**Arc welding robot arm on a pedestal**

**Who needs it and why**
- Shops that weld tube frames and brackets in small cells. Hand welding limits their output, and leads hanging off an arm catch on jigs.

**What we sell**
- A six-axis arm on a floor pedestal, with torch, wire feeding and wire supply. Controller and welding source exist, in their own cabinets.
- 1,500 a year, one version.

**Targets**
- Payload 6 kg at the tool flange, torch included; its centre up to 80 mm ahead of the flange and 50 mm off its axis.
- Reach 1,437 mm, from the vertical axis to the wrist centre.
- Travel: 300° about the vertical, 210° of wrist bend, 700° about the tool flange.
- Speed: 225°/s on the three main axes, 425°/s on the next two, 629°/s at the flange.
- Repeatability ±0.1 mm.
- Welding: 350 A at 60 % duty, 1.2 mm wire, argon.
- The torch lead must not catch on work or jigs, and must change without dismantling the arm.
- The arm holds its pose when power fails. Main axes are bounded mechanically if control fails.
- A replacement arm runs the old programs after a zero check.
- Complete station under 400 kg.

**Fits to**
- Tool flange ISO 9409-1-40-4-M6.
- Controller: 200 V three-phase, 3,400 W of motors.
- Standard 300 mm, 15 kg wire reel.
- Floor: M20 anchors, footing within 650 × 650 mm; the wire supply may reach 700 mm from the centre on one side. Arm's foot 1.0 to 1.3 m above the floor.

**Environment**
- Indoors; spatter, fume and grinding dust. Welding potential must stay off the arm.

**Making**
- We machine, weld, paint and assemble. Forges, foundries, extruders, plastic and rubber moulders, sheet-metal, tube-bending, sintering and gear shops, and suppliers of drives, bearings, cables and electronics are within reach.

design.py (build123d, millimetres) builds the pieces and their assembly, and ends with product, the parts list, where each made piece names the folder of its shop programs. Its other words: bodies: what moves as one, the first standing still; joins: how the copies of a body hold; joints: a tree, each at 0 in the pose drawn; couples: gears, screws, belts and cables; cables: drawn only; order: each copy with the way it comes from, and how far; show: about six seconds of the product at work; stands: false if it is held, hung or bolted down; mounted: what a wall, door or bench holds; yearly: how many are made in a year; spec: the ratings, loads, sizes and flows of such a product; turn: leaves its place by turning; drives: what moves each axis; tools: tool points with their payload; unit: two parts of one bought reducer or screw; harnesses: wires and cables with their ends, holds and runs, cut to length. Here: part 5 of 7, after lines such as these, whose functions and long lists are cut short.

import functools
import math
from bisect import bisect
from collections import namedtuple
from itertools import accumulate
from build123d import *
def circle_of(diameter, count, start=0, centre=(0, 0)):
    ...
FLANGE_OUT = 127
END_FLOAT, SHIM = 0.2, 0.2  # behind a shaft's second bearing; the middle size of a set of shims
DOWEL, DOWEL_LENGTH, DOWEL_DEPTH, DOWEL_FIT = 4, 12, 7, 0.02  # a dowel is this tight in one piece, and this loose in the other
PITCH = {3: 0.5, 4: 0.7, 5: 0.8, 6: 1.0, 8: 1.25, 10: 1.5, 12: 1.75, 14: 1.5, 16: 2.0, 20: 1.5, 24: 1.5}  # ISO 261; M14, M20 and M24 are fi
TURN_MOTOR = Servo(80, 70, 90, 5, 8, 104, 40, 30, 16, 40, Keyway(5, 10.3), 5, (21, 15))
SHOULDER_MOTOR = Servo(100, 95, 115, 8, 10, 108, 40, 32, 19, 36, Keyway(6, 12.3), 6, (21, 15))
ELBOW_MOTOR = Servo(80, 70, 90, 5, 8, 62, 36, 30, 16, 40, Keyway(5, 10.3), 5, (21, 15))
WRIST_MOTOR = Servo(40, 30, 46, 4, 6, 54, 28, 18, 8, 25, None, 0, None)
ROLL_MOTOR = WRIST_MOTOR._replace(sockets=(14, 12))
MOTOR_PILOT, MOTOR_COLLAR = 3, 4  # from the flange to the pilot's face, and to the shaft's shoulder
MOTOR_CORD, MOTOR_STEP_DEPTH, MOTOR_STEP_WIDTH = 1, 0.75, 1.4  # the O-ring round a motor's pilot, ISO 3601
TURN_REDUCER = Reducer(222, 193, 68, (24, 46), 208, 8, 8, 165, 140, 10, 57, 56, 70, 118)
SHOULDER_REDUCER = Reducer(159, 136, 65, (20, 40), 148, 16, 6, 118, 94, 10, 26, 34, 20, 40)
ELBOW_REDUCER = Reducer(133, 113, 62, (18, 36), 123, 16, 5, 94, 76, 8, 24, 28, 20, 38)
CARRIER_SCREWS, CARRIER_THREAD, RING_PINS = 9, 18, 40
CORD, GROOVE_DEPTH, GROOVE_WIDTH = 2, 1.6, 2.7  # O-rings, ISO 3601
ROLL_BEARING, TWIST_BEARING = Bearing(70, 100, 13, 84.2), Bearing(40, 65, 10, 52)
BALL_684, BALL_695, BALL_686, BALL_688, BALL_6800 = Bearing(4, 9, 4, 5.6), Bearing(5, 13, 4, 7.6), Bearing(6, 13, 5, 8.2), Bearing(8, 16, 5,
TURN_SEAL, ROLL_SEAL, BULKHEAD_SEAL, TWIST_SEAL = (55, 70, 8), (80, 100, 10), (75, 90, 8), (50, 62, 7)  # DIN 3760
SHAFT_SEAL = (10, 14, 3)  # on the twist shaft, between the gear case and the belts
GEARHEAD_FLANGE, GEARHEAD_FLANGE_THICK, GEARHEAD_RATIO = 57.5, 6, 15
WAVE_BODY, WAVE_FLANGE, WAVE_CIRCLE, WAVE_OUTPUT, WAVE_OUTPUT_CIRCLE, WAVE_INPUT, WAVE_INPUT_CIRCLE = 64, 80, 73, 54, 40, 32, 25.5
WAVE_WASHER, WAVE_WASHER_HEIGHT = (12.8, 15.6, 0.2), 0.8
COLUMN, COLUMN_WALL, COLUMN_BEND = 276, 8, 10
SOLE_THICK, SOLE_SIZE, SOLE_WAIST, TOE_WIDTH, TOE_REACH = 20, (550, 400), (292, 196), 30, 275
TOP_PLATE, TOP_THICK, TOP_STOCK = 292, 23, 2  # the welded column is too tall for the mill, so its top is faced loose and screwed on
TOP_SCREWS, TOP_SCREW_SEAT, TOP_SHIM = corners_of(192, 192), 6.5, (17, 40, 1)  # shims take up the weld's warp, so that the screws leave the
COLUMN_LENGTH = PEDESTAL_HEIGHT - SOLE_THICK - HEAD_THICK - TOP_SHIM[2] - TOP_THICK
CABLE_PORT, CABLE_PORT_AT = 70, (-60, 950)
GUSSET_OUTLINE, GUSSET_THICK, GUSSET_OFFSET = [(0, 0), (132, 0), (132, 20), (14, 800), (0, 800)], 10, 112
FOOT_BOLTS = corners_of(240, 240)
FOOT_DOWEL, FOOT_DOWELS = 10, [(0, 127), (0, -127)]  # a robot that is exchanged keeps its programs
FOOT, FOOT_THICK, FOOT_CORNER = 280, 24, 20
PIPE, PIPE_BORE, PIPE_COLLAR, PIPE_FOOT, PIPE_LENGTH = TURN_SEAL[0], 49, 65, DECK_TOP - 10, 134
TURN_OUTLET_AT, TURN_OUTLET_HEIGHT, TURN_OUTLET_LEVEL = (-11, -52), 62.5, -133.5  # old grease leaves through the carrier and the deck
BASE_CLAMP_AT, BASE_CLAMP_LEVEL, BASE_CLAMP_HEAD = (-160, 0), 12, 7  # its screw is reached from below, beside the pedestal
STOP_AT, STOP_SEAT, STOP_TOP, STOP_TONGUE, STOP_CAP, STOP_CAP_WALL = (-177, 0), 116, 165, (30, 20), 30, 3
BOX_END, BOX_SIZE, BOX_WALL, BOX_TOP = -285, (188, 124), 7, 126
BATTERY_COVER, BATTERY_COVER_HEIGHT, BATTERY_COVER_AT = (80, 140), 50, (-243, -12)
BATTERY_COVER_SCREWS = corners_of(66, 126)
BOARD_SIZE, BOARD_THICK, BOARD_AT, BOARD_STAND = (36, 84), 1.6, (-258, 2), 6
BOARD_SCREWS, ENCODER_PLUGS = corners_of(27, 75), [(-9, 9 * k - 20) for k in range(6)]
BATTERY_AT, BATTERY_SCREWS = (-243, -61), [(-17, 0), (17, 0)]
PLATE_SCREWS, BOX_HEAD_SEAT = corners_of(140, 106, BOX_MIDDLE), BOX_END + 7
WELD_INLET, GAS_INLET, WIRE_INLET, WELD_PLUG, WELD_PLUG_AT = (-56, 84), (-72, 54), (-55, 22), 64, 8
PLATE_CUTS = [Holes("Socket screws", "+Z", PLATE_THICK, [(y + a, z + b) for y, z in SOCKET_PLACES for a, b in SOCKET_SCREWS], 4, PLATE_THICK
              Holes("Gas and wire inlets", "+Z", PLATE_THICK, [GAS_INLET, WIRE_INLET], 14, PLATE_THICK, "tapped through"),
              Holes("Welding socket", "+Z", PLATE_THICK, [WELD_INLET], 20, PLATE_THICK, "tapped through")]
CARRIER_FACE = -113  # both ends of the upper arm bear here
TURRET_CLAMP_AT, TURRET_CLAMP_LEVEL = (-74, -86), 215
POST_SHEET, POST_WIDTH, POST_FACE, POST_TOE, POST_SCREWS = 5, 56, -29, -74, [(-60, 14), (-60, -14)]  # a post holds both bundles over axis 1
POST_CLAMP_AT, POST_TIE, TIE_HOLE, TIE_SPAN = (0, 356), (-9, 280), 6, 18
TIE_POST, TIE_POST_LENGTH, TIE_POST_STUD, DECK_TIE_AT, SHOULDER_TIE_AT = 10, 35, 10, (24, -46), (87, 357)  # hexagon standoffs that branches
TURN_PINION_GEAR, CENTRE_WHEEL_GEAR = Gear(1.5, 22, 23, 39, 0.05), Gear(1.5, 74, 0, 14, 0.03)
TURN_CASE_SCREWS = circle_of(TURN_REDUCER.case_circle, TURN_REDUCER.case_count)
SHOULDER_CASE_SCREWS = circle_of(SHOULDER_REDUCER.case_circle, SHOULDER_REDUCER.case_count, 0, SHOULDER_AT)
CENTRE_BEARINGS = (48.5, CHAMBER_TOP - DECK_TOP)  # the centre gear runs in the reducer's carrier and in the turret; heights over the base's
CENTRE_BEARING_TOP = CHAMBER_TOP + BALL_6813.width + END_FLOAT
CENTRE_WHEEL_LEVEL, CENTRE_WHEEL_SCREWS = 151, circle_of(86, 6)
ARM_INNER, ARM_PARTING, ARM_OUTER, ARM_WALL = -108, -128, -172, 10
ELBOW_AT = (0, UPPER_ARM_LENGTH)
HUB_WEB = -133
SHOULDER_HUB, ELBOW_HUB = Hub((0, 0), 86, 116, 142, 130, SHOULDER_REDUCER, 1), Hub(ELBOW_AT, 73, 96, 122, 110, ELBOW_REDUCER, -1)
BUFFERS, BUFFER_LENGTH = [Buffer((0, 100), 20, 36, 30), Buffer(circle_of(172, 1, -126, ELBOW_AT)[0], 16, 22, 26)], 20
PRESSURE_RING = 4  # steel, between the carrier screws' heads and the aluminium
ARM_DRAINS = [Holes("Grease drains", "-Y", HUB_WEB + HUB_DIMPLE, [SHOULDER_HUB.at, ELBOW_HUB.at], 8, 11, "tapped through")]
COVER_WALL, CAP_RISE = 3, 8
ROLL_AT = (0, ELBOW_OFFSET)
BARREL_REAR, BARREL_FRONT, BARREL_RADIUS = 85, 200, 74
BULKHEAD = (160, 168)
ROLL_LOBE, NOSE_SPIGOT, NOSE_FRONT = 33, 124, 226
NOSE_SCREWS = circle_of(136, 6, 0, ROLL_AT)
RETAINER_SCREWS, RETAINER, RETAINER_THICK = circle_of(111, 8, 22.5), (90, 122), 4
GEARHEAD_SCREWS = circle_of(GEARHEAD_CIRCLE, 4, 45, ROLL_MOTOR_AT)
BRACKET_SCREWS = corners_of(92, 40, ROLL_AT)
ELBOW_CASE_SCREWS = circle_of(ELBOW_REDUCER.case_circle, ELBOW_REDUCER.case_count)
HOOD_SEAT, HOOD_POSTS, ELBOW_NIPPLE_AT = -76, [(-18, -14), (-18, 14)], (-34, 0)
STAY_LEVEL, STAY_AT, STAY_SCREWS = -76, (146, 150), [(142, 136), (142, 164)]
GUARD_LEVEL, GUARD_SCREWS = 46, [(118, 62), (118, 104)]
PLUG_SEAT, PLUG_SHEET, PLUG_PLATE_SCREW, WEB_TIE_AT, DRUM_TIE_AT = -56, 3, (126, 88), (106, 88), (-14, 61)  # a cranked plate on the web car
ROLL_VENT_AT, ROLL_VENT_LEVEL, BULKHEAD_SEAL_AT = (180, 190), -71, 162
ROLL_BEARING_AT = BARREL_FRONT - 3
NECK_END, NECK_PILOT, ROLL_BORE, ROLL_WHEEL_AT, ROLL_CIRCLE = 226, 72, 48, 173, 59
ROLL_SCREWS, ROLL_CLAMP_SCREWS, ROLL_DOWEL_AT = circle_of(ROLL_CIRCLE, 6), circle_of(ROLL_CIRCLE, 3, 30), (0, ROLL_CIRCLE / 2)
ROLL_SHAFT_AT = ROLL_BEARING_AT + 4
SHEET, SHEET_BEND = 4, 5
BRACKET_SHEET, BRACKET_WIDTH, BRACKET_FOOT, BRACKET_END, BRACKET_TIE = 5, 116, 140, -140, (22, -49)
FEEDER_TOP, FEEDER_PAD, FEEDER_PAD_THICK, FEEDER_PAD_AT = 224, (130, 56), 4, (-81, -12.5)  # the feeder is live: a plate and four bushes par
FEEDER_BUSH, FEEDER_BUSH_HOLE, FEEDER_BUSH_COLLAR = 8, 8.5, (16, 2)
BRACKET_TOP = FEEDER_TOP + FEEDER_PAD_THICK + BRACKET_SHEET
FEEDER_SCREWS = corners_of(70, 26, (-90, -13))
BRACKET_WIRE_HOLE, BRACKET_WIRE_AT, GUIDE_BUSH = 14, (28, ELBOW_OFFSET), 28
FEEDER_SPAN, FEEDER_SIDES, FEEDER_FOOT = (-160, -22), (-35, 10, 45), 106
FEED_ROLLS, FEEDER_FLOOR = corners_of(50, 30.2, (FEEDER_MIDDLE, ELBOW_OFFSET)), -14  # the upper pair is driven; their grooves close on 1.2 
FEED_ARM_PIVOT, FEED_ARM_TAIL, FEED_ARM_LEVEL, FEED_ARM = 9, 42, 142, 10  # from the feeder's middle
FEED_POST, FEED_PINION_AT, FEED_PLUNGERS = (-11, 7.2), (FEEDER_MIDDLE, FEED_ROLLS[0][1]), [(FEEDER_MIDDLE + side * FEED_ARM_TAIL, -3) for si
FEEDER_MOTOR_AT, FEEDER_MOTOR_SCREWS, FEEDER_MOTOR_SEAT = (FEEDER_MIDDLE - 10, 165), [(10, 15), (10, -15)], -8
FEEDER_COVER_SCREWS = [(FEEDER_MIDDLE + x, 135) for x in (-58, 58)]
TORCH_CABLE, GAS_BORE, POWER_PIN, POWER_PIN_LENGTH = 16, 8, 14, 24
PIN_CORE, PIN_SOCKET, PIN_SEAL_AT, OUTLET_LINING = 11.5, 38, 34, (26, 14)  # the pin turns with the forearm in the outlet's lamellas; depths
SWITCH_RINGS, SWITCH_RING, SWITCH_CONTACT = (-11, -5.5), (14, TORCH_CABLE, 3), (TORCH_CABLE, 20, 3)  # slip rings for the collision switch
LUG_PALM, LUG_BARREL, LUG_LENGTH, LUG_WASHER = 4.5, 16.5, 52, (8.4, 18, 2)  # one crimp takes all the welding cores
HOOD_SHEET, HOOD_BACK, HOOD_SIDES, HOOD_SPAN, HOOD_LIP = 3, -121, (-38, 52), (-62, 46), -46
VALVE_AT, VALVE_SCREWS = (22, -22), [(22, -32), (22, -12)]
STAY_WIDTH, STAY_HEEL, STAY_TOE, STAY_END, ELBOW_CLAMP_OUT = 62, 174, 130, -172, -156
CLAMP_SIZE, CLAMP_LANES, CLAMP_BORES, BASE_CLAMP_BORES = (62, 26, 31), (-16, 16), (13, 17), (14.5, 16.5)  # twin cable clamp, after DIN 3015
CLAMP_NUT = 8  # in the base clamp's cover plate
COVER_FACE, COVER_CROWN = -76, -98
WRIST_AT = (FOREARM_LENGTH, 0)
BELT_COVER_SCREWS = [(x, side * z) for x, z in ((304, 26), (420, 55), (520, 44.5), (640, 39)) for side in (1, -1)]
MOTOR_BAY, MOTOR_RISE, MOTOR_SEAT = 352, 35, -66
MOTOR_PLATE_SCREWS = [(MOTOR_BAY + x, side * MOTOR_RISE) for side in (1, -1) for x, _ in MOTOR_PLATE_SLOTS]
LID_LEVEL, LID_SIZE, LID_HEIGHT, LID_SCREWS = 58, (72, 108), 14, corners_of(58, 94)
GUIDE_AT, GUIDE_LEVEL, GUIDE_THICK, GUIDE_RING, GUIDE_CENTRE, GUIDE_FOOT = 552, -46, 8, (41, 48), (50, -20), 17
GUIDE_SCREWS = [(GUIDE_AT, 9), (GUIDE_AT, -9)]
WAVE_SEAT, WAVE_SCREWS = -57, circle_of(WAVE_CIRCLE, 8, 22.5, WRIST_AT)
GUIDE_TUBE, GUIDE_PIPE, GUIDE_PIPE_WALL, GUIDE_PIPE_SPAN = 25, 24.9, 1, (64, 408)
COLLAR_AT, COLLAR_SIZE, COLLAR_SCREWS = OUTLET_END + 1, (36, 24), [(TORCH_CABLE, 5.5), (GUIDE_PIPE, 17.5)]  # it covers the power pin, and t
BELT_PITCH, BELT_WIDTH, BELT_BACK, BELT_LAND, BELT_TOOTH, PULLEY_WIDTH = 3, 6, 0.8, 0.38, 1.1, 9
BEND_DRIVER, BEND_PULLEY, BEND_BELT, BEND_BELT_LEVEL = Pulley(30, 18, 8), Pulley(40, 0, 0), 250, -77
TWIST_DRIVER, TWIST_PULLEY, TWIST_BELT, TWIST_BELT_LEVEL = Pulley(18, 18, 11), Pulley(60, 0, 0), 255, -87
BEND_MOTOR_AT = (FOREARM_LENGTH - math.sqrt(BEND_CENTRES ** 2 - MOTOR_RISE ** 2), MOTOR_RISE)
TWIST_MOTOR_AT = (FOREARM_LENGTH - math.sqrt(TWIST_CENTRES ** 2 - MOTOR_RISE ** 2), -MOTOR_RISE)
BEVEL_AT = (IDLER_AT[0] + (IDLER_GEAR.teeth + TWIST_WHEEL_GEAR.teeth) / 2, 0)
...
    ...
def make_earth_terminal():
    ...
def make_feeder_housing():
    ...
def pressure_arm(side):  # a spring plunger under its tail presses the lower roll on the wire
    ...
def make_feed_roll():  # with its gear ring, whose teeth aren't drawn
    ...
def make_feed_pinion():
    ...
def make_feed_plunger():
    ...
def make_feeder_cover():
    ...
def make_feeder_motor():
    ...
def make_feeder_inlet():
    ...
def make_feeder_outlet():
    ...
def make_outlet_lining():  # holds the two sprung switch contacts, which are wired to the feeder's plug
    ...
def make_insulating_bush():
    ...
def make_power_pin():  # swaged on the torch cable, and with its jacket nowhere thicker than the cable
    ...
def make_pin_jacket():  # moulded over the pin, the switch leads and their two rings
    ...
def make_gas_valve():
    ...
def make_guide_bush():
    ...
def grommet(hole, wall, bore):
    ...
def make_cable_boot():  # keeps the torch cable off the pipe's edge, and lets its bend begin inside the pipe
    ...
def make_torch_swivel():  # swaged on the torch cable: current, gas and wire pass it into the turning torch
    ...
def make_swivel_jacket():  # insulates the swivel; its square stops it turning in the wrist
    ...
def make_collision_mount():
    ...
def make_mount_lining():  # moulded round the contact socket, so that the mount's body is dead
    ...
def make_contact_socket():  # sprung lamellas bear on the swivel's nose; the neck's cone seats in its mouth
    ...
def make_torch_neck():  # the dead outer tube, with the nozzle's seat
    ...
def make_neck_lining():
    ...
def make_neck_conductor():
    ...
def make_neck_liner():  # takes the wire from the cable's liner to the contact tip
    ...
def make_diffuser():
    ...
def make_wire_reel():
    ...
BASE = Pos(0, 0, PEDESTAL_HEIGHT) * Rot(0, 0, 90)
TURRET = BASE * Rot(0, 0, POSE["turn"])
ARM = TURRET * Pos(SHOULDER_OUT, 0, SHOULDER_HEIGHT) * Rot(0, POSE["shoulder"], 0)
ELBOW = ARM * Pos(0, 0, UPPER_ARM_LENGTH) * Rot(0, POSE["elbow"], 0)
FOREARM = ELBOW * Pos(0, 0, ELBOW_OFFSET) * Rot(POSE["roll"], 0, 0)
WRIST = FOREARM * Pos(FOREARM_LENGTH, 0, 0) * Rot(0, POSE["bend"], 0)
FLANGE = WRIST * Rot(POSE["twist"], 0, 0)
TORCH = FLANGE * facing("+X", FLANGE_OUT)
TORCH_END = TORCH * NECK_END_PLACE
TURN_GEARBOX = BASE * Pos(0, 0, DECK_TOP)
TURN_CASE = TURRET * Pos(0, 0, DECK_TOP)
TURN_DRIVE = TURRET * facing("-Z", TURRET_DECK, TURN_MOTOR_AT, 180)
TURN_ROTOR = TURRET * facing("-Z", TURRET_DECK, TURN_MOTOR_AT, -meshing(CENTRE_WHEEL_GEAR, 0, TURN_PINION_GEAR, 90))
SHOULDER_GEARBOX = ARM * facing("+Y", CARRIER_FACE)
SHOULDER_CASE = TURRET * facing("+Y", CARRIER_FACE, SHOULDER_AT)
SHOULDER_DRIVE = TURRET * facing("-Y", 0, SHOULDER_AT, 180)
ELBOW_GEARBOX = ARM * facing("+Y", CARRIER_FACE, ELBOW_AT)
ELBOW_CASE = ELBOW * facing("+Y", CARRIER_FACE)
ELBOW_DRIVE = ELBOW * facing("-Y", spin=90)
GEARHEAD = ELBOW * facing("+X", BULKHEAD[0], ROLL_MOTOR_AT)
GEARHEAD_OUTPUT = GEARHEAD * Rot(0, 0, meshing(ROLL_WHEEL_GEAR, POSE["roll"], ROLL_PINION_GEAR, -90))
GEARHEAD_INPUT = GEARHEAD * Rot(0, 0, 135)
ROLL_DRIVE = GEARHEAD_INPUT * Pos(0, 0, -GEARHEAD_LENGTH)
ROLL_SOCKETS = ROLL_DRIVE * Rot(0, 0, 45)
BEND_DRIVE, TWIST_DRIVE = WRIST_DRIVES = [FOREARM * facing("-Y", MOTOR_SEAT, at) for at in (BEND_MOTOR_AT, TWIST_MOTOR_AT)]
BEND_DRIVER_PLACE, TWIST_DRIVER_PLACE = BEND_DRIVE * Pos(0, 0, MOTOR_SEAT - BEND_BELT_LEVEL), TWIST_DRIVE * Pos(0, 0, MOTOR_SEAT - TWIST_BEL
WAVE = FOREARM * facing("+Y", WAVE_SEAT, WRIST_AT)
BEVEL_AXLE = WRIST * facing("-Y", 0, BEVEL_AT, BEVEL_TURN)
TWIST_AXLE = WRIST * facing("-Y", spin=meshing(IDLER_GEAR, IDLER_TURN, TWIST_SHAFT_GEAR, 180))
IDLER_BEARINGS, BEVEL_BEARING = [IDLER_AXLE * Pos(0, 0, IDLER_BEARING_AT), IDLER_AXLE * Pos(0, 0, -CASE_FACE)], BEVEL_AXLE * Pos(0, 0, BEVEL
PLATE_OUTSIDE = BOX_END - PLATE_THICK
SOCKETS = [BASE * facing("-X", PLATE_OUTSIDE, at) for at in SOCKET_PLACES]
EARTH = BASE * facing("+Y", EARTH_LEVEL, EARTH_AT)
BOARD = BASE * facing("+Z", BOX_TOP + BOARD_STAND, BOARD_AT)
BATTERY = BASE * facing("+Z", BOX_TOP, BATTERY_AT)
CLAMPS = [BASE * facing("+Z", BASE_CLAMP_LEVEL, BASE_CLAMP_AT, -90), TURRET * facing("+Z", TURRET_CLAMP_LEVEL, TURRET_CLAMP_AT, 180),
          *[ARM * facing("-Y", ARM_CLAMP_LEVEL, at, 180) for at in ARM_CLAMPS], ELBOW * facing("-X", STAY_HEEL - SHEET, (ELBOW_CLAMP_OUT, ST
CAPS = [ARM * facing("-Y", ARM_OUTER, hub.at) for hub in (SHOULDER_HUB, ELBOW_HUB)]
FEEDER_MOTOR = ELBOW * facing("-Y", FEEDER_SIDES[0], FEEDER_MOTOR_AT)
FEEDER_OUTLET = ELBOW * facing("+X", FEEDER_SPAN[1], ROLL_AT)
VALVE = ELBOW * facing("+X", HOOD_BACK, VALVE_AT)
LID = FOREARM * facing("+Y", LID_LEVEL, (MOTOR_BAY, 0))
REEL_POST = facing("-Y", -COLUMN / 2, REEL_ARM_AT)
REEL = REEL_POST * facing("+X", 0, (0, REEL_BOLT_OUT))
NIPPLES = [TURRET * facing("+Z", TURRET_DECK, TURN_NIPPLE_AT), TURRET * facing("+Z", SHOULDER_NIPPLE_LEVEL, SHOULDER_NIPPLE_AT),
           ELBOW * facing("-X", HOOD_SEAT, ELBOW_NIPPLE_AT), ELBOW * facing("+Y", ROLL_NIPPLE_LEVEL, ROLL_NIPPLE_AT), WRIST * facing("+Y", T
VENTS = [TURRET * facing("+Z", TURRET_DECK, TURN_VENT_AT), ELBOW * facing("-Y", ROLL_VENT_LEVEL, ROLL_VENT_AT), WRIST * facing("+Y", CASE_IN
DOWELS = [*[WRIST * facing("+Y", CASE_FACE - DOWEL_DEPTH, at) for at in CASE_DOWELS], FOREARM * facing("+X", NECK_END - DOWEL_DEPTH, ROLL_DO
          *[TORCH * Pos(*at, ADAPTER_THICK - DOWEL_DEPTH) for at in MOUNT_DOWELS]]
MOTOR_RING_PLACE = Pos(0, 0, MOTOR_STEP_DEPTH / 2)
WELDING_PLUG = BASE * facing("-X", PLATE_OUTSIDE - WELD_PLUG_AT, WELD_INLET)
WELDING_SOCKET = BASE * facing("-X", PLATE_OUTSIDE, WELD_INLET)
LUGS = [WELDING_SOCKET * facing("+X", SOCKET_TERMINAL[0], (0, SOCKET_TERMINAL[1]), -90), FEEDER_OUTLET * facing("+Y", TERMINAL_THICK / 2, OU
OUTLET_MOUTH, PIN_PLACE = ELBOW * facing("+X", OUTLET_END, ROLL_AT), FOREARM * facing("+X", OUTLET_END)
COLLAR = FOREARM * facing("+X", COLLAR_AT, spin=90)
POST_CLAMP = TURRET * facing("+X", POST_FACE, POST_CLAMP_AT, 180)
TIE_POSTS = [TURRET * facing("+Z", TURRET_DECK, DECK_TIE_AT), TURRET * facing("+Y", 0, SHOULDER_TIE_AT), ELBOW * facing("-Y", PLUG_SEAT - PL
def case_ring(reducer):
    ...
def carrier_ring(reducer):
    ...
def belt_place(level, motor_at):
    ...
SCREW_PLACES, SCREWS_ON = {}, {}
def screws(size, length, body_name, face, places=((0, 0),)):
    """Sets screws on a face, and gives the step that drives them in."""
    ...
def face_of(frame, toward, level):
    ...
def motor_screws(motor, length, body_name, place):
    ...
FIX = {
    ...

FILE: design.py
    "connector plate": screws(5, 12, "frame", face_of(BASE, "-X", PLATE_OUTSIDE), PLATE_SCREWS),
    "sockets": screws(4, 8, "frame", face_of(BASE, "-X", PLATE_OUTSIDE - 4), PLATE_CUTS[0].at),
    "board": screws(3, 6, "frame", BOARD * Pos(0, 0, BOARD_THICK), BOARD_SCREWS),
    "battery": screws(3, 8, "frame", BATTERY * Pos(0, 0, 2), BATTERY_SCREWS),
    "battery cover": screws(4, 10, "frame", BASE * facing("+Z", BOX_TOP + COVER_WALL, BATTERY_COVER_AT), BATTERY_COVER_SCREWS),
    "centre wheel": screws(5, 16, "centre gear", face_of(TURRET, "+Z", CENTRE_WHEEL_LEVEL + 8), CENTRE_WHEEL_SCREWS),
    "turn case": screws(8, 35, "turret", face_of(TURN_CASE, "-Z", TURN_REDUCER.flange[0]), TURN_CASE_SCREWS),
    "turn pinion": screws(5, 16, "turn rotor", TURN_ROTOR * Pos(0, 0, MOTOR_COLLAR + TURN_PINION_GEAR.z1 + 1.5)),
    "turn motor": motor_screws(TURN_MOTOR, 16, "turret", TURN_DRIVE),
    "shoulder case": screws(6, 30, "turret", face_of(TURRET, "-Y", CARRIER_FACE + SHOULDER_REDUCER.flange[0]), SHOULDER_CASE_SCREWS),
    "shoulder input": screws(6, 35, "shoulder rotor", SHOULDER_DRIVE * Pos(0, 0, input_gear_end(SHOULDER_REDUCER))),
    "shoulder motor": motor_screws(SHOULDER_MOTOR, 25, "turret", SHOULDER_DRIVE),
    "shoulder carrier": screws(10, 40, "upper arm", face_of(ARM, "-Y", HUB_WEB - PRESSURE_RING), circle_of(SHOULDER_REDUCER.circle, CARRIER_SCREWS)),
    "elbow carrier": screws(8, 40, "upper arm", face_of(ARM, "-Y", HUB_WEB - PRESSURE_RING), circle_of(ELBOW_REDUCER.circle, CARRIER_SCREWS, 0, ELBOW_AT)),
    "shoulder cap": screws(4, 10, "upper arm", CAPS[0] * Pos(0, 0, COVER_WALL), circle_of(SHOULDER_HUB.cap_circle, 4, 45)),
    "elbow cap": screws(4, 10, "upper arm", CAPS[1] * Pos(0, 0, COVER_WALL), circle_of(ELBOW_HUB.cap_circle, 4, 45)),
    "clamp 1": screws(6, 35, "frame", face_of(BASE, "-Z", BASE_CLAMP_HEAD), [BASE_CLAMP_AT]),
    **{f"clamp {k + 1}": screws(6, 40, on, CLAMPS[k] * Pos(0, 0, CLAMP_SIZE[2])) for k, on in enumerate(("turret", "upper arm", "upper arm"), 1)},
    "clamp 5": screws(6, 45, "elbow", CLAMPS[4] * Pos(0, 0, CLAMP_SIZE[2])),
    "elbow case": screws(5, 30, "elbow", face_of(ELBOW, "-Y", CARRIER_FACE + ELBOW_REDUCER.flange[0]), ELBOW_CASE_SCREWS),
    "elbow input": screws(5, 30, "elbow rotor", ELBOW_DRIVE * Pos(0, 0, input_gear_end(ELBOW_REDUCER))),
    "elbow motor": motor_screws(ELBOW_MOTOR, 16, "elbow", ELBOW_DRIVE),
    "roll motor": motor_screws(ROLL_MOTOR, 12, "elbow", ROLL_DRIVE),
    "gearhead": screws(4, 16, "elbow", face_of(ELBOW, "-X", BULKHEAD[0] - GEARHEAD_FLANGE_THICK), GEARHEAD_SCREWS),
    "roll pinion": screws(3, 8, "roll pinion", GEARHEAD_OUTPUT * Pos(0, 0, 27)),
    "retainer": screws(4, 12, "elbow", ELBOW * facing("-X", ROLL_BEARING_AT - RETAINER_THICK, ROLL_AT), RETAINER_SCREWS),
    "roll housing": screws(5, 16, "elbow", face_of(ELBOW, "+X", BARREL_FRONT + 8), NOSE_SCREWS),
    "bracket": screws(6, 16, "elbow", face_of(ELBOW, "-X", BARREL_REAR - BRACKET_SHEET), BRACKET_SCREWS),
    "feeder": screws(6, 20, "elbow", face_of(ELBOW, "+Z", BRACKET_TOP + FEEDER_BUSH_COLLAR[1] + TOOL_WASHER[2]), FEEDER_SCREWS),
    "socket lug": screws(8, 16, "frame", LUGS[0] * Pos(0, 0, LUG_PALM + LUG_WASHER[2])),
    "feeder lug": screws(8, 16, "elbow", LUGS[1] * Pos(0, 0, LUG_PALM + LUG_WASHER[2])),
    "plug plate": screws(6, 12, "elbow", ELBOW * facing("-Y", PLUG_SEAT - PLUG_SHEET, PLUG_PLATE_SCREW)),
    "post": screws(6, 16, "turret", face_of(TURRET, "+Z", TURRET_CLAMP_LEVEL + POST_SHEET), POST_SCREWS),
    "post clamp": screws(6, 35, "turret", TURRET * facing("-X", POST_FACE - POST_SHEET, POST_CLAMP_AT)),
    "feeder motor": screws(6, 16, "elbow", face_of(FEEDER_MOTOR, "-Z", FEEDER_MOTOR_SEAT), FEEDER_MOTOR_SCREWS),
    "feed rolls": screws(5, 10, "elbow", face_of(ELBOW, "+Y", FEED_POST[1] + 1.5), FEED_ROLLS),
    "feeder cover": screws(4, 40, "elbow", face_of(ELBOW, "+Y", FEEDER_SIDES[2]), FEEDER_COVER_SCREWS),
    "guard": screws(5, 12, "elbow", face_of(ELBOW, "+Y", GUARD_LEVEL + SHEET), GUARD_SCREWS),
    "stay": screws(6, 14, "elbow", face_of(ELBOW, "-Y", STAY_LEVEL - SHEET), STAY_SCREWS),
    "valve": screws(4, 10, "elbow", face_of(ELBOW, "-X", HOOD_BACK - HOOD_SHEET), VALVE_SCREWS),
    "hood": screws(8, 12, "elbow", face_of(ELBOW, "-X", HOOD_BACK - HOOD_SHEET), HOOD_POSTS),
    "roll clamp": screws(4, 30, "forearm", face_of(FOREARM, "-X", ROLL_WHEEL_AT + 4), ROLL_CLAMP_SCREWS),
    "neck": screws(5, 60, "forearm", face_of(FOREARM, "-X", ROLL_WHEEL_AT + 4), ROLL_SCREWS),
    "bend reducer": screws(3, 12, "forearm", face_of(FOREARM, "+Y", WAVE_SEAT + 6), WAVE_SCREWS),
    "bend motor": motor_screws(WRIST_MOTOR, 10, "forearm", BEND_DRIVE),
    "twist motor": motor_screws(WRIST_MOTOR, 10, "forearm", TWIST_DRIVE),
    "motor plates": screws(4, 12, "forearm", face_of(FOREARM, "-Y", MOTOR_SEAT - SHEET), MOTOR_PLATE_SCREWS),
    "belt cover": screws(4, 10, "forearm", face_of(FOREARM, "-Y", COVER_FACE - COVER_WALL), BELT_COVER_SCREWS),
    "lid": screws(4, 10, "forearm", LID * Pos(0, 0, COVER_WALL), LID_SCREWS),
    "guide": screws(3, 25, "forearm", face_of(FOREARM, "+Y", GUIDE_LEVEL + GUIDE_FOOT), GUIDE_SCREWS),
    "bend pulley": screws(3, 10, "wave generator", face_of(FOREARM, "-Y", BEND_BELT_LEVEL - 1.3), circle_of(WAVE_INPUT_CIRCLE, 4, 0, WRIST_AT)),
    "twist pulley": screws(3, 8, "twist shaft", TWIST_AXLE * Pos(0, 0, 1.5 - TWIST_BELT_LEVEL)),
    "wrist plate": screws(3, 8, "wrist", face_of(WRIST, "+Y", CASE_FACE - 3.5), WAVE_OUTPUT_SCREWS),
    "wrist case": screws(3, 20, "wrist", face_of(WRIST, "+Y", CASE_INNER - 6), CASE_SCREWS),
    "wrist end": screws(3, 12, "wrist", face_of(WRIST, "-Y", PLATE_OUTER + 3), CASE_END_SCREWS),
    "twist cap": screws(3, 12, "wrist", face_of(WRIST, "+X", TWIST_FRONT + 6), CAP_SCREWS),
    "bevel ring": screws(3, 20, "flange", face_of(FLANGE, "-X", BEVEL_AT[0] + 16), BEVEL_SCREWS),
    "insulating flange": screws(6, 14, "flange", TORCH * Pos(0, 0, ADAPTER_SEAT + TOOL_WASHER[2]), TOOL_SCREWS),
    "torch": screws(5, 16, "flange", TORCH * Pos(0, 0, MOUNT_FLANGE), MOUNT_SCREWS),
}


def copies(piece, places):
    return [place * piece for place in places]


def screw_copies(size, length):
    return copies(socket_screw(size, length), SCREW_PLACES[size, length])


if __name__ == "__main__":
    assembly = Compound(children=[
        Location() * make_pedestal_sole(),  # Pedestal sole-1
        *copies(make_column_half(), [Pos(0, 0, SOLE_THICK) * Rot(0, 0, turn) for turn in (0, 180)]),  # Column half
        *copies(make_gusset(), [Rot(0, 0, turn) * facing("-Y", side * GUSSET_OFFSET + GUSSET_THICK / 2, (COLUMN / 2, SOLE_THICK)) for turn in (0, 90, 180, 270) for side in (-1, 1)]),  # Gusset
        Pos(0, 0, SOLE_THICK + COLUMN_LENGTH) * make_column_head(),  # Column head-1
        *copies(washer(*TOP_SHIM), [BASE * facing("-Z", -TOP_THICK, at) for at in TOP_SCREWS]),  # Top shim
        BASE * Pos(0, 0, -TOP_THICK) * make_pedestal_top(),  # Pedestal top-1
        *copies(dowel(FOOT_DOWEL, 24), [BASE * Pos(*at, -14) for at in FOOT_DOWELS]),  # Foot dowel
        REEL_POST * make_reel_arm(),  # Reel arm-1
        REEL * make_wire_reel(),  # Wire reel-1
        facing("+Y", -COLUMN / 2, (CABLE_PORT_AT[0], SOLE_THICK + CABLE_PORT_AT[1])) * grommet(CABLE_PORT, COLUMN_WALL, 62),  # Port grommet-1
        BASE * make_base(),  # Base-1
        EARTH * make_earth_terminal(),  # Earth terminal-1
        *copies(washer(17, 30, 3), [BASE * Pos(*at, FOOT_THICK - 2) for at in FOOT_BOLTS]),  # Foot washer
        BASE * Pos(0, 0, PIPE_FOOT) * make_centre_pipe(),  # Centre pipe-1
        *copies(make_pipe_bush(), [BASE * facing("-Z", PIPE_FOOT), BASE * facing("+Z", PIPE_FOOT + PIPE_LENGTH)]),  # Pipe bush
        BASE * facing("-Y", TURN_OUTLET_LEVEL, (TURN_OUTLET_AT[0], TURN_OUTLET_HEIGHT)) * socket_plug(14, 12, 19, 3, 6),  # Outlet plug-1
        BASE * Pos(*STOP_AT, STOP_SEAT) * make_stop_block(),  # Stop block-1
        BASE * Pos(*STOP_AT, STOP_TOP - STOP_CAP) * make_stop_cap(),  # Stop cap-1
        BASE * make_connector_box(),  # Connector box-1
        BASE * facing("+X", PLATE_OUTSIDE) * make_connector_plate(),  # Connector plate-1
        *copies(make_heavy_socket(), SOCKETS),  # Base socket
        *copies(make_heavy_plug(), SOCKETS),  # Base plug
        *copies(make_socket_lever(), [place * Rot(0, 0, turn) for turn in (0, 180) for place in SOCKETS]),  # Socket lever
        WELDING_SOCKET * make_welding_socket(),  # Welding socket-1
        *copies(make_welding_lug(), LUGS),  # Welding lug
        *copies(washer(*LUG_WASHER), [place * Pos(0, 0, LUG_PALM) for place in LUGS]),  # Lug washer
        WELDING_PLUG * make_welding_plug(),  # Welding plug-1
        BASE * facing("-X", PLATE_OUTSIDE, GAS_INLET) * panel_inlet(14, 4, 20, 16),  # Gas inlet-1
        BASE * facing("-X", PLATE_OUTSIDE, WIRE_INLET) * panel_inlet(14, 3, 30, 16),  # Wire inlet-1
        BASE * facing("+X", BOX_END, WELD_INLET) * panel_nut(20),  # Lock nut M20-1
        *copies(panel_nut(14), [BASE * facing("+X", BOX_END, at) for at in (GAS_INLET, WIRE_INLET)]),  # Lock nut M14
        *copies(standoff(3, 5.5, BOARD_STAND, 6), [BOARD * Pos(*at, -BOARD_STAND) for at in BOARD_SCREWS]),  # Board standoff
        BOARD * make_encoder_board(),  # Encoder board-1
        BATTERY * make_battery(),  # Battery-1
        BASE * Pos(*BATTERY_COVER_AT, BOX_TOP) * make_battery_cover(),  # Battery cover-1
        TURN_CASE * cycloid_case(TURN_REDUCER),  # Turn reducer case-1
        TURN_GEARBOX * make_turn_reducer_carrier(),  # Turn reducer carrier-1
        *copies(cycloid_disc(TURN_REDUCER), [TURN_GEARBOX * at for at in cycloid_discs(TURN_REDUCER)]),  # Turn reducer disc
        *copies(cycloid_crank(TURN_REDUCER), [TURN_GEARBOX * at for at in cycloid_cranks(TURN_REDUCER)]),  # Turn reducer crank
        TURN_CASE * make_turn_reducer_input(),  # Turn reducer input-1
        TURN_GEARBOX * Pos(0, 0, CENTRE_BEARINGS[0]) * centre_bearing_ring(False),  # Turn reducer bearing outer ring-1
        TURN_CASE * Pos(0, 0, CENTRE_BEARINGS[0]) * centre_bearing_ring(True),  # Turn reducer bearing inner ring-1
        TURN_CASE * Pos(0, 0, CENTRE_BEARINGS[1]) * centre_bearing_ring(False),  # Bearing 6813 outer ring-1
        TURN_CASE * Pos(0, 0, CENTRE_BEARINGS[1]) * centre_bearing_ring(True),  # Bearing 6813 inner ring-1
        TURN_CASE * case_ring(TURN_REDUCER),  # Turn case O-ring-1
        TURN_GEARBOX * carrier_ring(TURN_REDUCER),  # Turn carrier O-ring-1
        TURRET * Pos(0, 0, CENTRE_WHEEL_LEVEL) * make_centre_wheel(),  # Centre wheel-1
        TURRET * make_turret(),  # Turret-1
        TURRET * facing("-Z", CENTRE_BEARING_TOP + TURN_SEAL[2]) * lip_seal(*TURN_SEAL),  # Turn seal-1
        TURN_DRIVE * servo_stator(TURN_MOTOR),  # Turn motor stator-1
        TURN_DRIVE * servo_brake(TURN_MOTOR),  # Turn motor brake-1
        TURN_DRIVE * servo_encoder(TURN_MOTOR),  # Turn motor encoder-1
        TURN_ROTOR * servo_rotor(TURN_MOTOR),  # Turn motor rotor-1
        TURN_ROTOR * Pos(0, 0, MOTOR_COLLAR) * make_turn_pinion(),  # Turn pinion-1
        TURN_ROTOR * Pos(0, 0, MOTOR_COLLAR + TURN_PINION_GEAR.z1) * washer(5.3, 25, 1.5),  # Pinion washer-1
        *copies(o_ring(TURN_MOTOR.pilot, MOTOR_CORD), [place * MOTOR_RING_PLACE for place in (TURN_DRIVE, ELBOW_DRIVE)]),  # Motor O-ring
        SHOULDER_CASE * cycloid_case(SHOULDER_REDUCER),  # Shoulder reducer case-1
        SHOULDER_GEARBOX * cycloid_carrier(SHOULDER_REDUCER),  # Shoulder reducer carrier-1
        *copies(cycloid_disc(SHOULDER_REDUCER), [SHOULDER_GEARBOX * at for at in cycloid_discs(SHOULDER_REDUCER)]),  # Shoulder reducer disc
        *copies(cycloid_crank(SHOULDER_REDUCER), [SHOULDER_GEARBOX * at for at in cycloid_cranks(SHOULDER_REDUCER)]),  # Shoulder reducer crank
        SHOULDER_DRIVE * cycloid_input(SHOULDER_REDUCER, SHOULDER_MOTOR),  # Shoulder reducer input-1
        SHOULDER_CASE * case_ring(SHOULDER_REDUCER),  # Shoulder case O-ring-1
        SHOULDER_GEARBOX * carrier_ring(SHOULDER_REDUCER),  # Shoulder carrier O-ring-1
        SHOULDER_DRIVE * servo_stator(SHOULDER_MOTOR),  # Shoulder motor stator-1
        SHOULDER_DRIVE * servo_brake(SHOULDER_MOTOR),  # Shoulder motor brake-1
        SHOULDER_DRIVE * servo_encoder(SHOULDER_MOTOR),  # Shoulder motor encoder-1
        SHOULDER_DRIVE * servo_rotor(SHOULDER_MOTOR),  # Shoulder motor rotor-1
        SHOULDER_DRIVE * MOTOR_RING_PLACE * o_ring(SHOULDER_MOTOR.pilot, MOTOR_CORD),  # Shoulder motor O-ring-1
        *copies(make_grease_nipple(), NIPPLES),  # Grease nipple
        *copies(set_screw(6, 8), VENTS),  # Vent plug
        ARM * make_upper_arm(),  # Upper arm-1
        *copies(set_screw(8, 10), [ARM * facing("-Y", ARM_DRAINS[0].level, at) for at in ARM_DRAINS[0].at]),  # Drain plug
        CAPS[0] * make_shoulder_cap(),  # Shoulder cap-1
        CAPS[1] * make_elbow_cap(),  # Elbow cap-1
        ARM * facing("-Y", HUB_WEB, SHOULDER_HUB.at) * make_shoulder_pressure_ring(),  # Shoulder pressure ring-1
        ARM * facing("-Y", HUB_WEB, ELBOW_HUB.at) * make_elbow_pressure_ring(),  # Elbow pressure ring-1
        ARM * facing("+Y", ARM_INNER, BUFFERS[0].at) * stop_buffer(BUFFERS[0]),  # Shoulder stop buffer-1
        ARM * facing("+Y", ARM_INNER, BUFFERS[1].at) * stop_buffer(BUFFERS[1]),  # Stop buffer-1
        *copies(cable_clamp(BASE_CLAMP_BORES, CLAMP_NUT), [CLAMPS[0], POST_CLAMP]),  # Base clamp
        TURRET * make_cable_post(),  # Cable post-1
        *copies(standoff(6, TIE_POST, TIE_POST_LENGTH, TIE_POST_STUD), TIE_POSTS),  # Tie post
        *copies(cable_clamp(CLAMP_BORES), CLAMPS[1:]),  # Cable clamp
        ELBOW_CASE * cycloid_case(ELBOW_REDUCER),  # Elbow reducer case-1
        ELBOW_GEARBOX * cycloid_carrier(ELBOW_REDUCER),  # Elbow reducer carrier-1
        *copies(cycloid_disc(ELBOW_REDUCER), [ELBOW_GEARBOX * at for at in cycloid_discs(ELBOW_REDUCER)]),  # Elbow reducer disc
        *copies(cycloid_crank(ELBOW_REDUCER), [ELBOW_GEARBOX * at for at in cycloid_cranks(ELBOW_REDUCER)]),  # Elbow reducer crank
        ELBOW_DRIVE * cycloid_input(ELBOW_REDUCER, ELBOW_MOTOR),  # Elbow reducer input-1
        ELBOW_CASE * case_ring(ELBOW_REDUCER),  # Elbow case O-ring-1
        ELBOW_GEARBOX * carrier_ring(ELBOW_REDUCER),  # Elbow carrier O-ring-1
        ELBOW * make_elbow(),  # Elbow-1
        ELBOW_DRIVE * servo_stator(ELBOW_MOTOR),  # Elbow motor stator-1
        ELBOW_DRIVE * servo_brake(ELBOW_MOTOR),  # Elbow motor brake-1
        ELBOW_DRIVE * servo_encoder(ELBOW_MOTOR),  # Elbow motor encoder-1
        ELBOW_DRIVE * servo_rotor(ELBOW_MOTOR),  # Elbow motor rotor-1
        ROLL_DRIVE * servo_stator(ROLL_MOTOR),  # Roll motor stator-1
        ROLL_SOCKETS * servo_brake(ROLL_MOTOR),  # Roll motor brake-1
        ROLL_SOCKETS * servo_encoder(ROLL_MOTOR),  # Roll motor encoder-1
        ROLL_DRIVE * servo_rotor(ROLL_MOTOR),  # Roll motor rotor-1
        *copies(servo_stator(WRIST_MOTOR), WRIST_DRIVES),  # Wrist motor stator
        *copies(servo_brake(WRIST_MOTOR), WRIST_DRIVES),  # Wrist motor brake
        *copies(servo_encoder(WRIST_MOTOR), WRIST_DRIVES),  # Wrist motor encoder
        *copies(servo_rotor(WRIST_MOTOR), WRIST_DRIVES),  # Wrist motor rotor
        GEARHEAD * make_gearhead_case(),  # Gearhead case-1
        GEARHEAD_INPUT * make_gearhead_input(),  # Gearhead input-1
        GEARHEAD_OUTPUT * make_gearhead_output(),  # Gearhead output-1
        GEARHEAD_OUTPUT * Pos(0, 0, 12) * make_roll_pinion(),  # Roll pinion-1
        *copies(washer(3.2, 15, 1), [GEARHEAD_OUTPUT * Pos(0, 0, 26), TWIST_AXLE * Pos(0, 0, 0.5 - TWIST_BELT_LEVEL)]),  # End washer
        ELBOW * facing("+X", BULKHEAD_SEAL_AT, ROLL_AT) * lip_seal(*BULKHEAD_SEAL),  # Bulkhead seal-1
        ELBOW * make_roll_housing(),  # Roll housing-1
        ELBOW * facing("+X", ROLL_BEARING_AT, ROLL_AT) * roller_ring(ROLL_BEARING, False),  # Roll bearing outer ring-1
        FOREARM * facing("+X", ROLL_BEARING_AT) * roller_ring(ROLL_BEARING, True),  # Roll bearing inner ring-1
        ELBOW * facing("-X", ROLL_BEARING_AT, ROLL_AT) * make_roll_retainer(),  # Roll retainer-1
        ELBOW * facing("-X", NOSE_FRONT, ROLL_AT) * lip_seal(*ROLL_SEAL),  # Roll seal-1
        FOREARM * facing("+X", ROLL_SHAFT_AT) * make_roll_shaft(),  # Roll shaft-1
        FOREARM * facing("+X", ROLL_WHEEL_AT) * make_roll_wheel(),  # Roll wheel-1
        ELBOW * make_feeder_bracket(),  # Feeder bracket-1
        ELBOW * facing("+X", BARREL_REAR - BRACKET_SHEET, ROLL_AT) * make_guide_bush(),  # Guide bush-1
        ELBOW * facing("+X", BARREL_REAR - BRACKET_SHEET, BRACKET_WIRE_AT) * grommet(BRACKET_WIRE_HOLE, BRACKET_SHEET, 10),  # Wire grommet-1
        ELBOW * make_feeder_housing(),  # Feeder housing-1
        *copies(make_feed_roll(), [ELBOW * facing("+Y", 0, at) for at in FEED_ROLLS]),  # Feed roll
        *copies(washer(5.3, 15, 1.5), [ELBOW * facing("+Y", FEED_POST[1], at) for at in FEED_ROLLS]),  # Feed roll washer
        ELBOW * facing("-Y", -7.5, FEED_PINION_AT) * make_feed_pinion(),  # Feed pinion-1
        ELBOW * pressure_arm(1),  # Front pressure arm-1
        ELBOW * pressure_arm(-1),  # Rear pressure arm-1
        *copies(make_feed_plunger(), [ELBOW * facing("-Z", FEED_ARM_LEVEL - FEED_ARM / 2 - 26, at) for at in FEED_PLUNGERS]),  # Feed plunger
        ELBOW * make_feeder_cover(),  # Feeder cover-1
        FEEDER_MOTOR * make_feeder_motor(),  # Feeder motor-1
        ELBOW * facing("-X", FEEDER_SPAN[0] - 42, ROLL_AT) * make_feeder_inlet(),  # Feeder inlet-1
        FEEDER_OUTLET * make_feeder_outlet(),  # Feeder outlet-1

        OUTLET_MOUTH * make_outlet_lining(),  # Outlet lining-1
        *copies(washer(*SWITCH_CONTACT), [OUTLET_MOUTH * Pos(0, 0, z) for z in SWITCH_RINGS]),  # Switch contact
        OUTLET_MOUTH * Pos(0, 0, -PIN_SEAL_AT) * o_ring(POWER_PIN),  # Pin O-ring-1
        PIN_PLACE * make_power_pin(),  # Power pin-1
        PIN_PLACE * make_pin_jacket(),  # Pin jacket-1
        *copies(washer(*SWITCH_RING), [PIN_PLACE * Pos(0, 0, z) for z in SWITCH_RINGS]),  # Switch ring
        COLLAR * make_pin_collar(),  # Pin collar-1
        *copies(set_screw(5, 6), [COLLAR * facing("+X", d / 2 + 6, (0, z)) for d, z in COLLAR_SCREWS]),  # Collar set screw
        ELBOW * Pos(0, 0, FEEDER_TOP) * make_insulating_plate(),  # Insulating plate-1
        *copies(make_insulating_bush(), [ELBOW * Pos(*at, BRACKET_TOP) for at in FEEDER_SCREWS]),  # Insulating bush
        ELBOW * make_plug_plate(),  # Plug plate-1
        *copies(standoff(8, 13, HOOD_SEAT - HOOD_BACK, 11), [ELBOW * facing("-X", HOOD_SEAT, at) for at in HOOD_POSTS]),  # Hood standoff
        ELBOW * make_valve_hood(),  # Valve hood-1
        VALVE * make_gas_valve(),  # Gas valve-1
        ELBOW * facing("-Y", GUARD_LEVEL + SHEET) * make_motor_guard(),  # Motor guard-1
        ELBOW * make_cable_stay(),  # Cable stay-1
        ELBOW * facing("+X", STAY_HEEL, (ELBOW_CLAMP_OUT, STAY_AT[1])) * make_clamp_nut(),  # Clamp nut-1
        FOREARM * make_forearm(),  # Forearm-1
        FOREARM * facing("+X", GUIDE_PIPE_SPAN[0]) * make_guide_pipe(),  # Guide pipe-1
        FOREARM * facing("+X", GUIDE_PIPE_SPAN[1]) * make_cable_boot(),  # Cable boot-1
        FOREARM * facing("+X", GUIDE_AT - GUIDE_THICK / 2, (GUIDE_LEVEL, 0)) * make_guide_ring(),  # Guide ring-1
        FOREARM * facing("-Y", COVER_FACE) * make_belt_cover(),  # Belt cover-1
        LID * make_motor_lid(),  # Motor lid-1
        *copies(make_motor_plate(), WRIST_DRIVES),  # Motor plate
        BEND_DRIVER_PLACE * motor_pulley(BEND_DRIVER, 1),  # Bend motor pulley-1
        TWIST_DRIVER_PLACE * motor_pulley(TWIST_DRIVER, -1),  # Twist motor pulley-1
        *copies(set_screw(3, 5), [BEND_DRIVER_PLACE * facing("+X", 8.5, (0, set_screw_level(BEND_DRIVER, 1))), TWIST_DRIVER_PLACE * facing("+X", 8.5, (0, set_screw_level(TWIST_DRIVER, -1)))]),  # Pulley set screw
        belt_place(BEND_BELT_LEVEL, BEND_MOTOR_AT) * toothed_belt(BEND_BELT, BEND_DRIVER, BEND_PULLEY),  # Bend belt-1
        belt_place(TWIST_BELT_LEVEL, TWIST_MOTOR_AT) * toothed_belt(TWIST_BELT, TWIST_DRIVER, TWIST_PULLEY),  # Twist belt-1
        FOREARM * facing("-Y", BEND_BELT_LEVEL, WRIST_AT) * make_bend_pulley(),  # Bend pulley-1
        TWIST_AXLE * Pos(0, 0, -TWIST_BELT_LEVEL) * make_twist_pulley(),  # Twist pulley-1
        WAVE * make_wave_housing(),  # Bend reducer housing-1
        WAVE * make_wave_generator(),  # Wave generator-1
        WRIST * facing("+Y", WAVE_SEAT) * make_wave_output(),  # Bend reducer output-1
        WRIST * make_wrist_plate(),  # Wrist plate-1
        WRIST * facing("+Y", SEAL_BOSS_FACE) * lip_seal(*SHAFT_SEAL),  # Shaft seal-1
        WRIST * make_wrist_housing(),  # Wrist housing-1
        *copies(dowel(DOWEL, DOWEL_LENGTH), DOWELS),  # Dowel
        TWIST_AXLE * Pos(0, 0, -GEAR_LEVEL) * make_twist_shaft(),  # Twist shaft-1
        TWIST_AXLE * Pos(0, 0, -CASE_FACE) * ball_ring(BALL_6800, True),  # Bearing 6800 inner ring-1
        TWIST_AXLE * Pos(0, 0, -CASE_FACE) * ball_ring(BALL_6800, False),  # Bearing 6800 outer ring-1
        TWIST_AXLE * Pos(0, 0, -0.5 - BEND_BELT_LEVEL) * ball_ring(BALL_688, True),  # Bearing 688 inner ring-1
        TWIST_AXLE * Pos(0, 0, -0.5 - BEND_BELT_LEVEL) * ball_ring(BALL_688, False),  # Bearing 688 outer ring-1
        TWIST_AXLE * Pos(0, 0, -0.5 - WAVE_WASHER_HEIGHT - BEND_BELT_LEVEL) * make_wave_washer(),  # Wave washer-1
        IDLER_BEARINGS[0] * make_idler(),  # Idler-1
        BEVEL_AXLE * facing("+X", BEVEL_KEY_AT[0], (0, BEVEL_KEY_AT[1])) * make_key(),  # Key-1
        BEVEL_AXLE * Pos(0, 0, -GEAR_LEVEL) * make_twist_wheel(),  # Twist wheel-1
        BEVEL_AXLE * make_bevel_pinion(),  # Bevel pinion-1
        *copies(ball_ring(BALL_684, True), IDLER_BEARINGS),  # Bearing 684 inner ring
        *copies(ball_ring(BALL_684, False), IDLER_BEARINGS),  # Bearing 684 outer ring
        BEVEL_BEARING * ball_ring(BALL_695, True),  # Bearing 695 inner ring-1
        BEVEL_BEARING * ball_ring(BALL_695, False),  # Bearing 695 outer ring-1
        BEVEL_AXLE * Pos(0, 0, SHIM - CASE_FACE) * ball_ring(BALL_686, True),  # Bearing 686 inner ring-1
        BEVEL_AXLE * Pos(0, 0, SHIM - CASE_FACE) * ball_ring(BALL_686, False),  # Bearing 686 outer ring-1
        BEVEL_AXLE * Pos(0, 0, -CASE_FACE) * washer(BALL_686.bore + 0.05, 8, SHIM),  # Pinion shim-1
        FLANGE * facing("-X", TWIST_BEARING_AT) * washer(TWIST_BEARING.bore, 46, SHIM),  # Ring shim-1
        FLANGE * facing("+X", BEVEL_AT[0]) * make_bevel_ring(),  # Bevel ring-1
        FLANGE * facing("+X", TWIST_BEARING_AT) * roller_ring(TWIST_BEARING, True),  # Twist bearing inner ring-1
        WRIST * facing("+X", TWIST_BEARING_AT) * roller_ring(TWIST_BEARING, False),  # Twist bearing outer ring-1
        WRIST * facing("+X", TWIST_FRONT) * make_twist_cap(),  # Twist cap-1
        WRIST * facing("-X", TWIST_FRONT + 12) * lip_seal(*TWIST_SEAL),  # Twist seal-1
        FLANGE * facing("+X", FLANGE_REAR) * make_tool_flange(),  # Tool flange-1
        WRIST * facing("+X", SLEEVE_AT) * make_wrist_sleeve(),  # Wrist sleeve-1
        FLANGE * facing("+X", FLANGE_REAR + FLANGE_RING_AT) * o_ring(FLANGE_RING),  # Flange O-ring-1
        TORCH * Pos(*TOOL_PIN_AT, -6) * dowel(TOOL_PIN, 12),  # Tool pin-1
        TORCH * make_insulating_flange(),  # Insulating flange-1
        *copies(washer(*TOOL_WASHER), [TORCH * Pos(*at, ADAPTER_SEAT) for at in TOOL_SCREWS] + [ELBOW * Pos(*at, BRACKET_TOP + FEEDER_BUSH_COLLAR[1]) for at in FEEDER_SCREWS]),  # Tool washer
        TORCH * make_torch_swivel(),  # Torch swivel-1
        WRIST * facing("+X", FLANGE_OUT) * make_swivel_jacket(),  # Swivel jacket-1
        TORCH * make_collision_mount(),  # Collision mount-1
        TORCH * make_mount_lining(),  # Mount lining-1
        TORCH * make_contact_socket(),  # Contact socket-1
        TORCH * Pos(0, 0, NECK_RING_AT) * o_ring(CONDUCTOR),  # Neck O-ring-1
        TORCH * turned_piece(TORCH_BODY),  # Torch body-1
        TORCH * make_torch_neck(),  # Torch neck-1
        TORCH * make_neck_lining(),  # Neck lining-1
        TORCH * make_neck_conductor(),  # Neck conductor-1
        TORCH * make_neck_liner(),  # Neck liner-1
        TORCH_END * turned_piece(INSULATOR),  # Insulator-1
        TORCH_END * make_diffuser(),  # Diffuser-1
        TORCH_END * Pos(0, 0, TIP_SEAT) * turned_piece(CONTACT_TIP),  # Contact tip-1
        TORCH_END * Pos(0, 0, NOZZLE_AT) * turned_piece(NOZZLE),  # Nozzle-1
        *screw_copies(3, 6),  # Screw M3x6
        *screw_copies(3, 8),  # Screw M3x8
        *screw_copies(3, 10),  # Screw M3x10
        *screw_copies(3, 12),  # Screw M3x12
        *screw_copies(3, 20),  # Screw M3x20
        *screw_copies(3, 25),  # Screw M3x25
        *screw_copies(4, 8),  # Screw M4x8
        *screw_copies(4, 10),  # Screw M4x10
        *screw_copies(4, 12),  # Screw M4x12
        *screw_copies(4, 16),  # Screw M4x16
        *screw_copies(4, 30),  # Screw M4x30
        *screw_copies(4, 40),  # Screw M4x40
        *screw_copies(5, 10),  # Screw M5x10
        *screw_copies(5, 12),  # Screw M5x12
        *screw_copies(5, 16),  # Screw M5x16
        *screw_copies(5, 30),  # Screw M5x30
        *screw_copies(5, 60),  # Screw M5x60
        *screw_copies(6, 12),  # Screw M6x12
        *screw_copies(6, 14),  # Screw M6x14
        *screw_copies(6, 16),  # Screw M6x16
        *screw_copies(6, 20),  # Screw M6x20
        *screw_copies(6, 30),  # Screw M6x30
        *screw_copies(6, 35),  # Screw M6x35
        *screw_copies(6, 40),  # Screw M6x40
        *screw_copies(6, 45),  # Screw M6x45
        *screw_copies(6, 90),  # Screw M6x90
        *screw_copies(8, 12),  # Screw M8x12
        *screw_copies(8, 16),  # Screw M8x16
        *screw_copies(8, 25),  # Screw M8x25
        *screw_copies(8, 35),  # Screw M8x35
        *screw_copies(8, 40),  # Screw M8x40
        *screw_copies(10, 30),  # Screw M10x30
        *screw_copies(10, 40),  # Screw M10x40
        *screw_copies(12, 70),  # Screw M12x70
        *screw_copies(16, 30),  # Screw M16x30
        *screw_copies(16, 45),  # Screw M16x45
    ])


# ================================================================ parts list
WHITE, GREY, BLUE, WHITE_PLASTIC = "#e2e3df paint", "#62666b paint", "#16264a paint", "#e2e3df plastic"
IRON, CAST_ALLOY, MILD, COVER_PLASTIC = "cast iron", "aluminium A356", "mild steel S235", "PC-ABS V0"
GEAR_STEEL, SHAFT_STEEL = "case-hardening steel 16MnCr5", "alloy steel 42CrMo4"


def thread(size, start, end, male=False, pitch=None):
    return {"male": male, "d": size, "pitch": pitch or PITCH[size], "from": list(start), "to": list(end)}


def tapped(size, places, z0, z1):
    return [thread(size, (*at, z0), (*at, z1)) for at in places]


def axial(size, z0, z1, male=False, pitch=None):
    return [thread(size, (0, 0, z0), (0, 0, z1), male, pitch)]


def made(material, finish, *names, **more):
    return {name: {"folder": name.lower().replace(" ", "_"), "material": material, "finish": finish, **more} for name in names}


def bought(name, material, finish, grams, threads=(), **more):
    return {"bought": name, "material": material, "finish": finish, "grams": round(grams, 2), **({"threads": threads} if threads else {}), **more}


def servo_pieces(prefix, motor, watts, torque, grams, colours=("#34373d", "#24262b", "#55585e")):
    name = f"AC servo motor 200 V {watts} W, {torque} N m, 5000 rpm, {motor.side} flange, with 24 V brake, oil seal and absolute encoder" + ", IP67" * bool(motor.sockets)
    end = axial(motor.end_screw, motor.shaft_length, motor.shaft_length - 16) if motor.key else ()
    return {f"{prefix} motor stator": bought(f"{name}, {motor_length(motor)} long", "steel", f"{colours[0]} paint", grams * 0.55),
            f"{prefix} motor brake": bought(f"{name}, {motor_length(motor)} long", "steel", f"{colours[1]} paint", grams * 0.2),
            f"{prefix} motor encoder": bought(f"{name}, {motor_length(motor)} long", "aluminium", f"{colours[2]} paint", grams * 0.05),
            f"{prefix} motor rotor": bought(f"{name}, {motor_length(motor)} long", "steel", "bright steel", grams * 0.2, end)}


def cycloid_pieces(prefix, reducer, name, grams, input_grams, input_threads=()):
    return {f"{prefix} reducer case": bought(name, "alloy steel", "blackened steel", grams * 0.345),
            f"{prefix} reducer carrier": bought(name, "alloy steel", "bright steel", grams * 0.36, tapped(reducer.screw, circle_of(reducer.circle, CARRIER_SCREWS), 0, CARRIER_THREAD)),
            f"{prefix} reducer disc": bought(name, "bearing steel", "ground steel", grams * 0.09),
            f"{prefix} reducer crank": bought(name, "bearing steel", "ground steel", grams * 0.019),
            f"{prefix} reducer input": bought(name, "alloy steel", "ground steel", input_grams, input_threads)}


def o_ring_piece(bore, rubber="NBR", cord=CORD):
    return {"bought": f"ORING {bore:g}x{cord}", "material": f"rubber {rubber}"}


def seal_piece(sizes, grams):
    return bought("rotary shaft seal {} x {} x {}, type A, nbr".format(*sizes), "rubber", "black rubber", grams)


def pulley_piece(pulley, grams, threads=()):
    return bought(f"timing pulley HTD 3M, {pulley.teeth} teeth, {BELT_WIDTH} mm belt, two flanges, bored to order", "aluminium", "aluminium", grams, threads)


def post_threads(places):
    return [thread(5, spot("+Y", FEED_POST[1], at), spot("+Y", FEED_POST[1] - 11, at)) for at in places]


def set_screw_thread(pulley, side):
    return [thread(3, (pulley.hub / 2, 0, set_screw_level(pulley, side)), (3.5, 0, set_screw_level(pulley, side)))]


GEARHEAD_NAME = f"precision planetary gearbox 42, {GEARHEAD_RATIO} to 1, 20 N m, 3 arcmin, 780 N radial"
TURN_REDUCER_NAME = "hollow cycloidal reducer 50C, 32.54 to 1, 490 N m, with main bearings, centre gear and reamed pin holes"
WAVE_NAME = "strain wave reducer, flat hollow unit 17, 50 to 1, 16 N m, bore 14"
FEEDER_NAME = "four-roll wire feeder with rolls for 1.2 mm wire and sprung pressure arms, 24 V 65 W disc motor with encoder, rotary torch socket 350 A"
MOUNT_NAME = "hollow torch collision mount with insulated slip ring and rotary union, 350 A, keyed cone socket"
PIN_NAME, SWIVEL_NAME = "insulated power pin 14 of the torch cable, 350 A, with two switch rings", "insulated swivel of the torch cable, 350 A"
NECK_NAME = "robot torch neck, 35 degrees, 350 A, insulated, with keyed cone and captive nut"
SOCKET_NAME = "heavy-duty socket 10B with crimp insert, bulkhead housing with two levers"
WELD_COUPLING = "insulated welding socket and twist-lock plug 50-70, 400 A, M20 x 1.5"
CLAMP_NAME = "twin cable clamp with steel cover plate and rubber inserts, {} and {}"
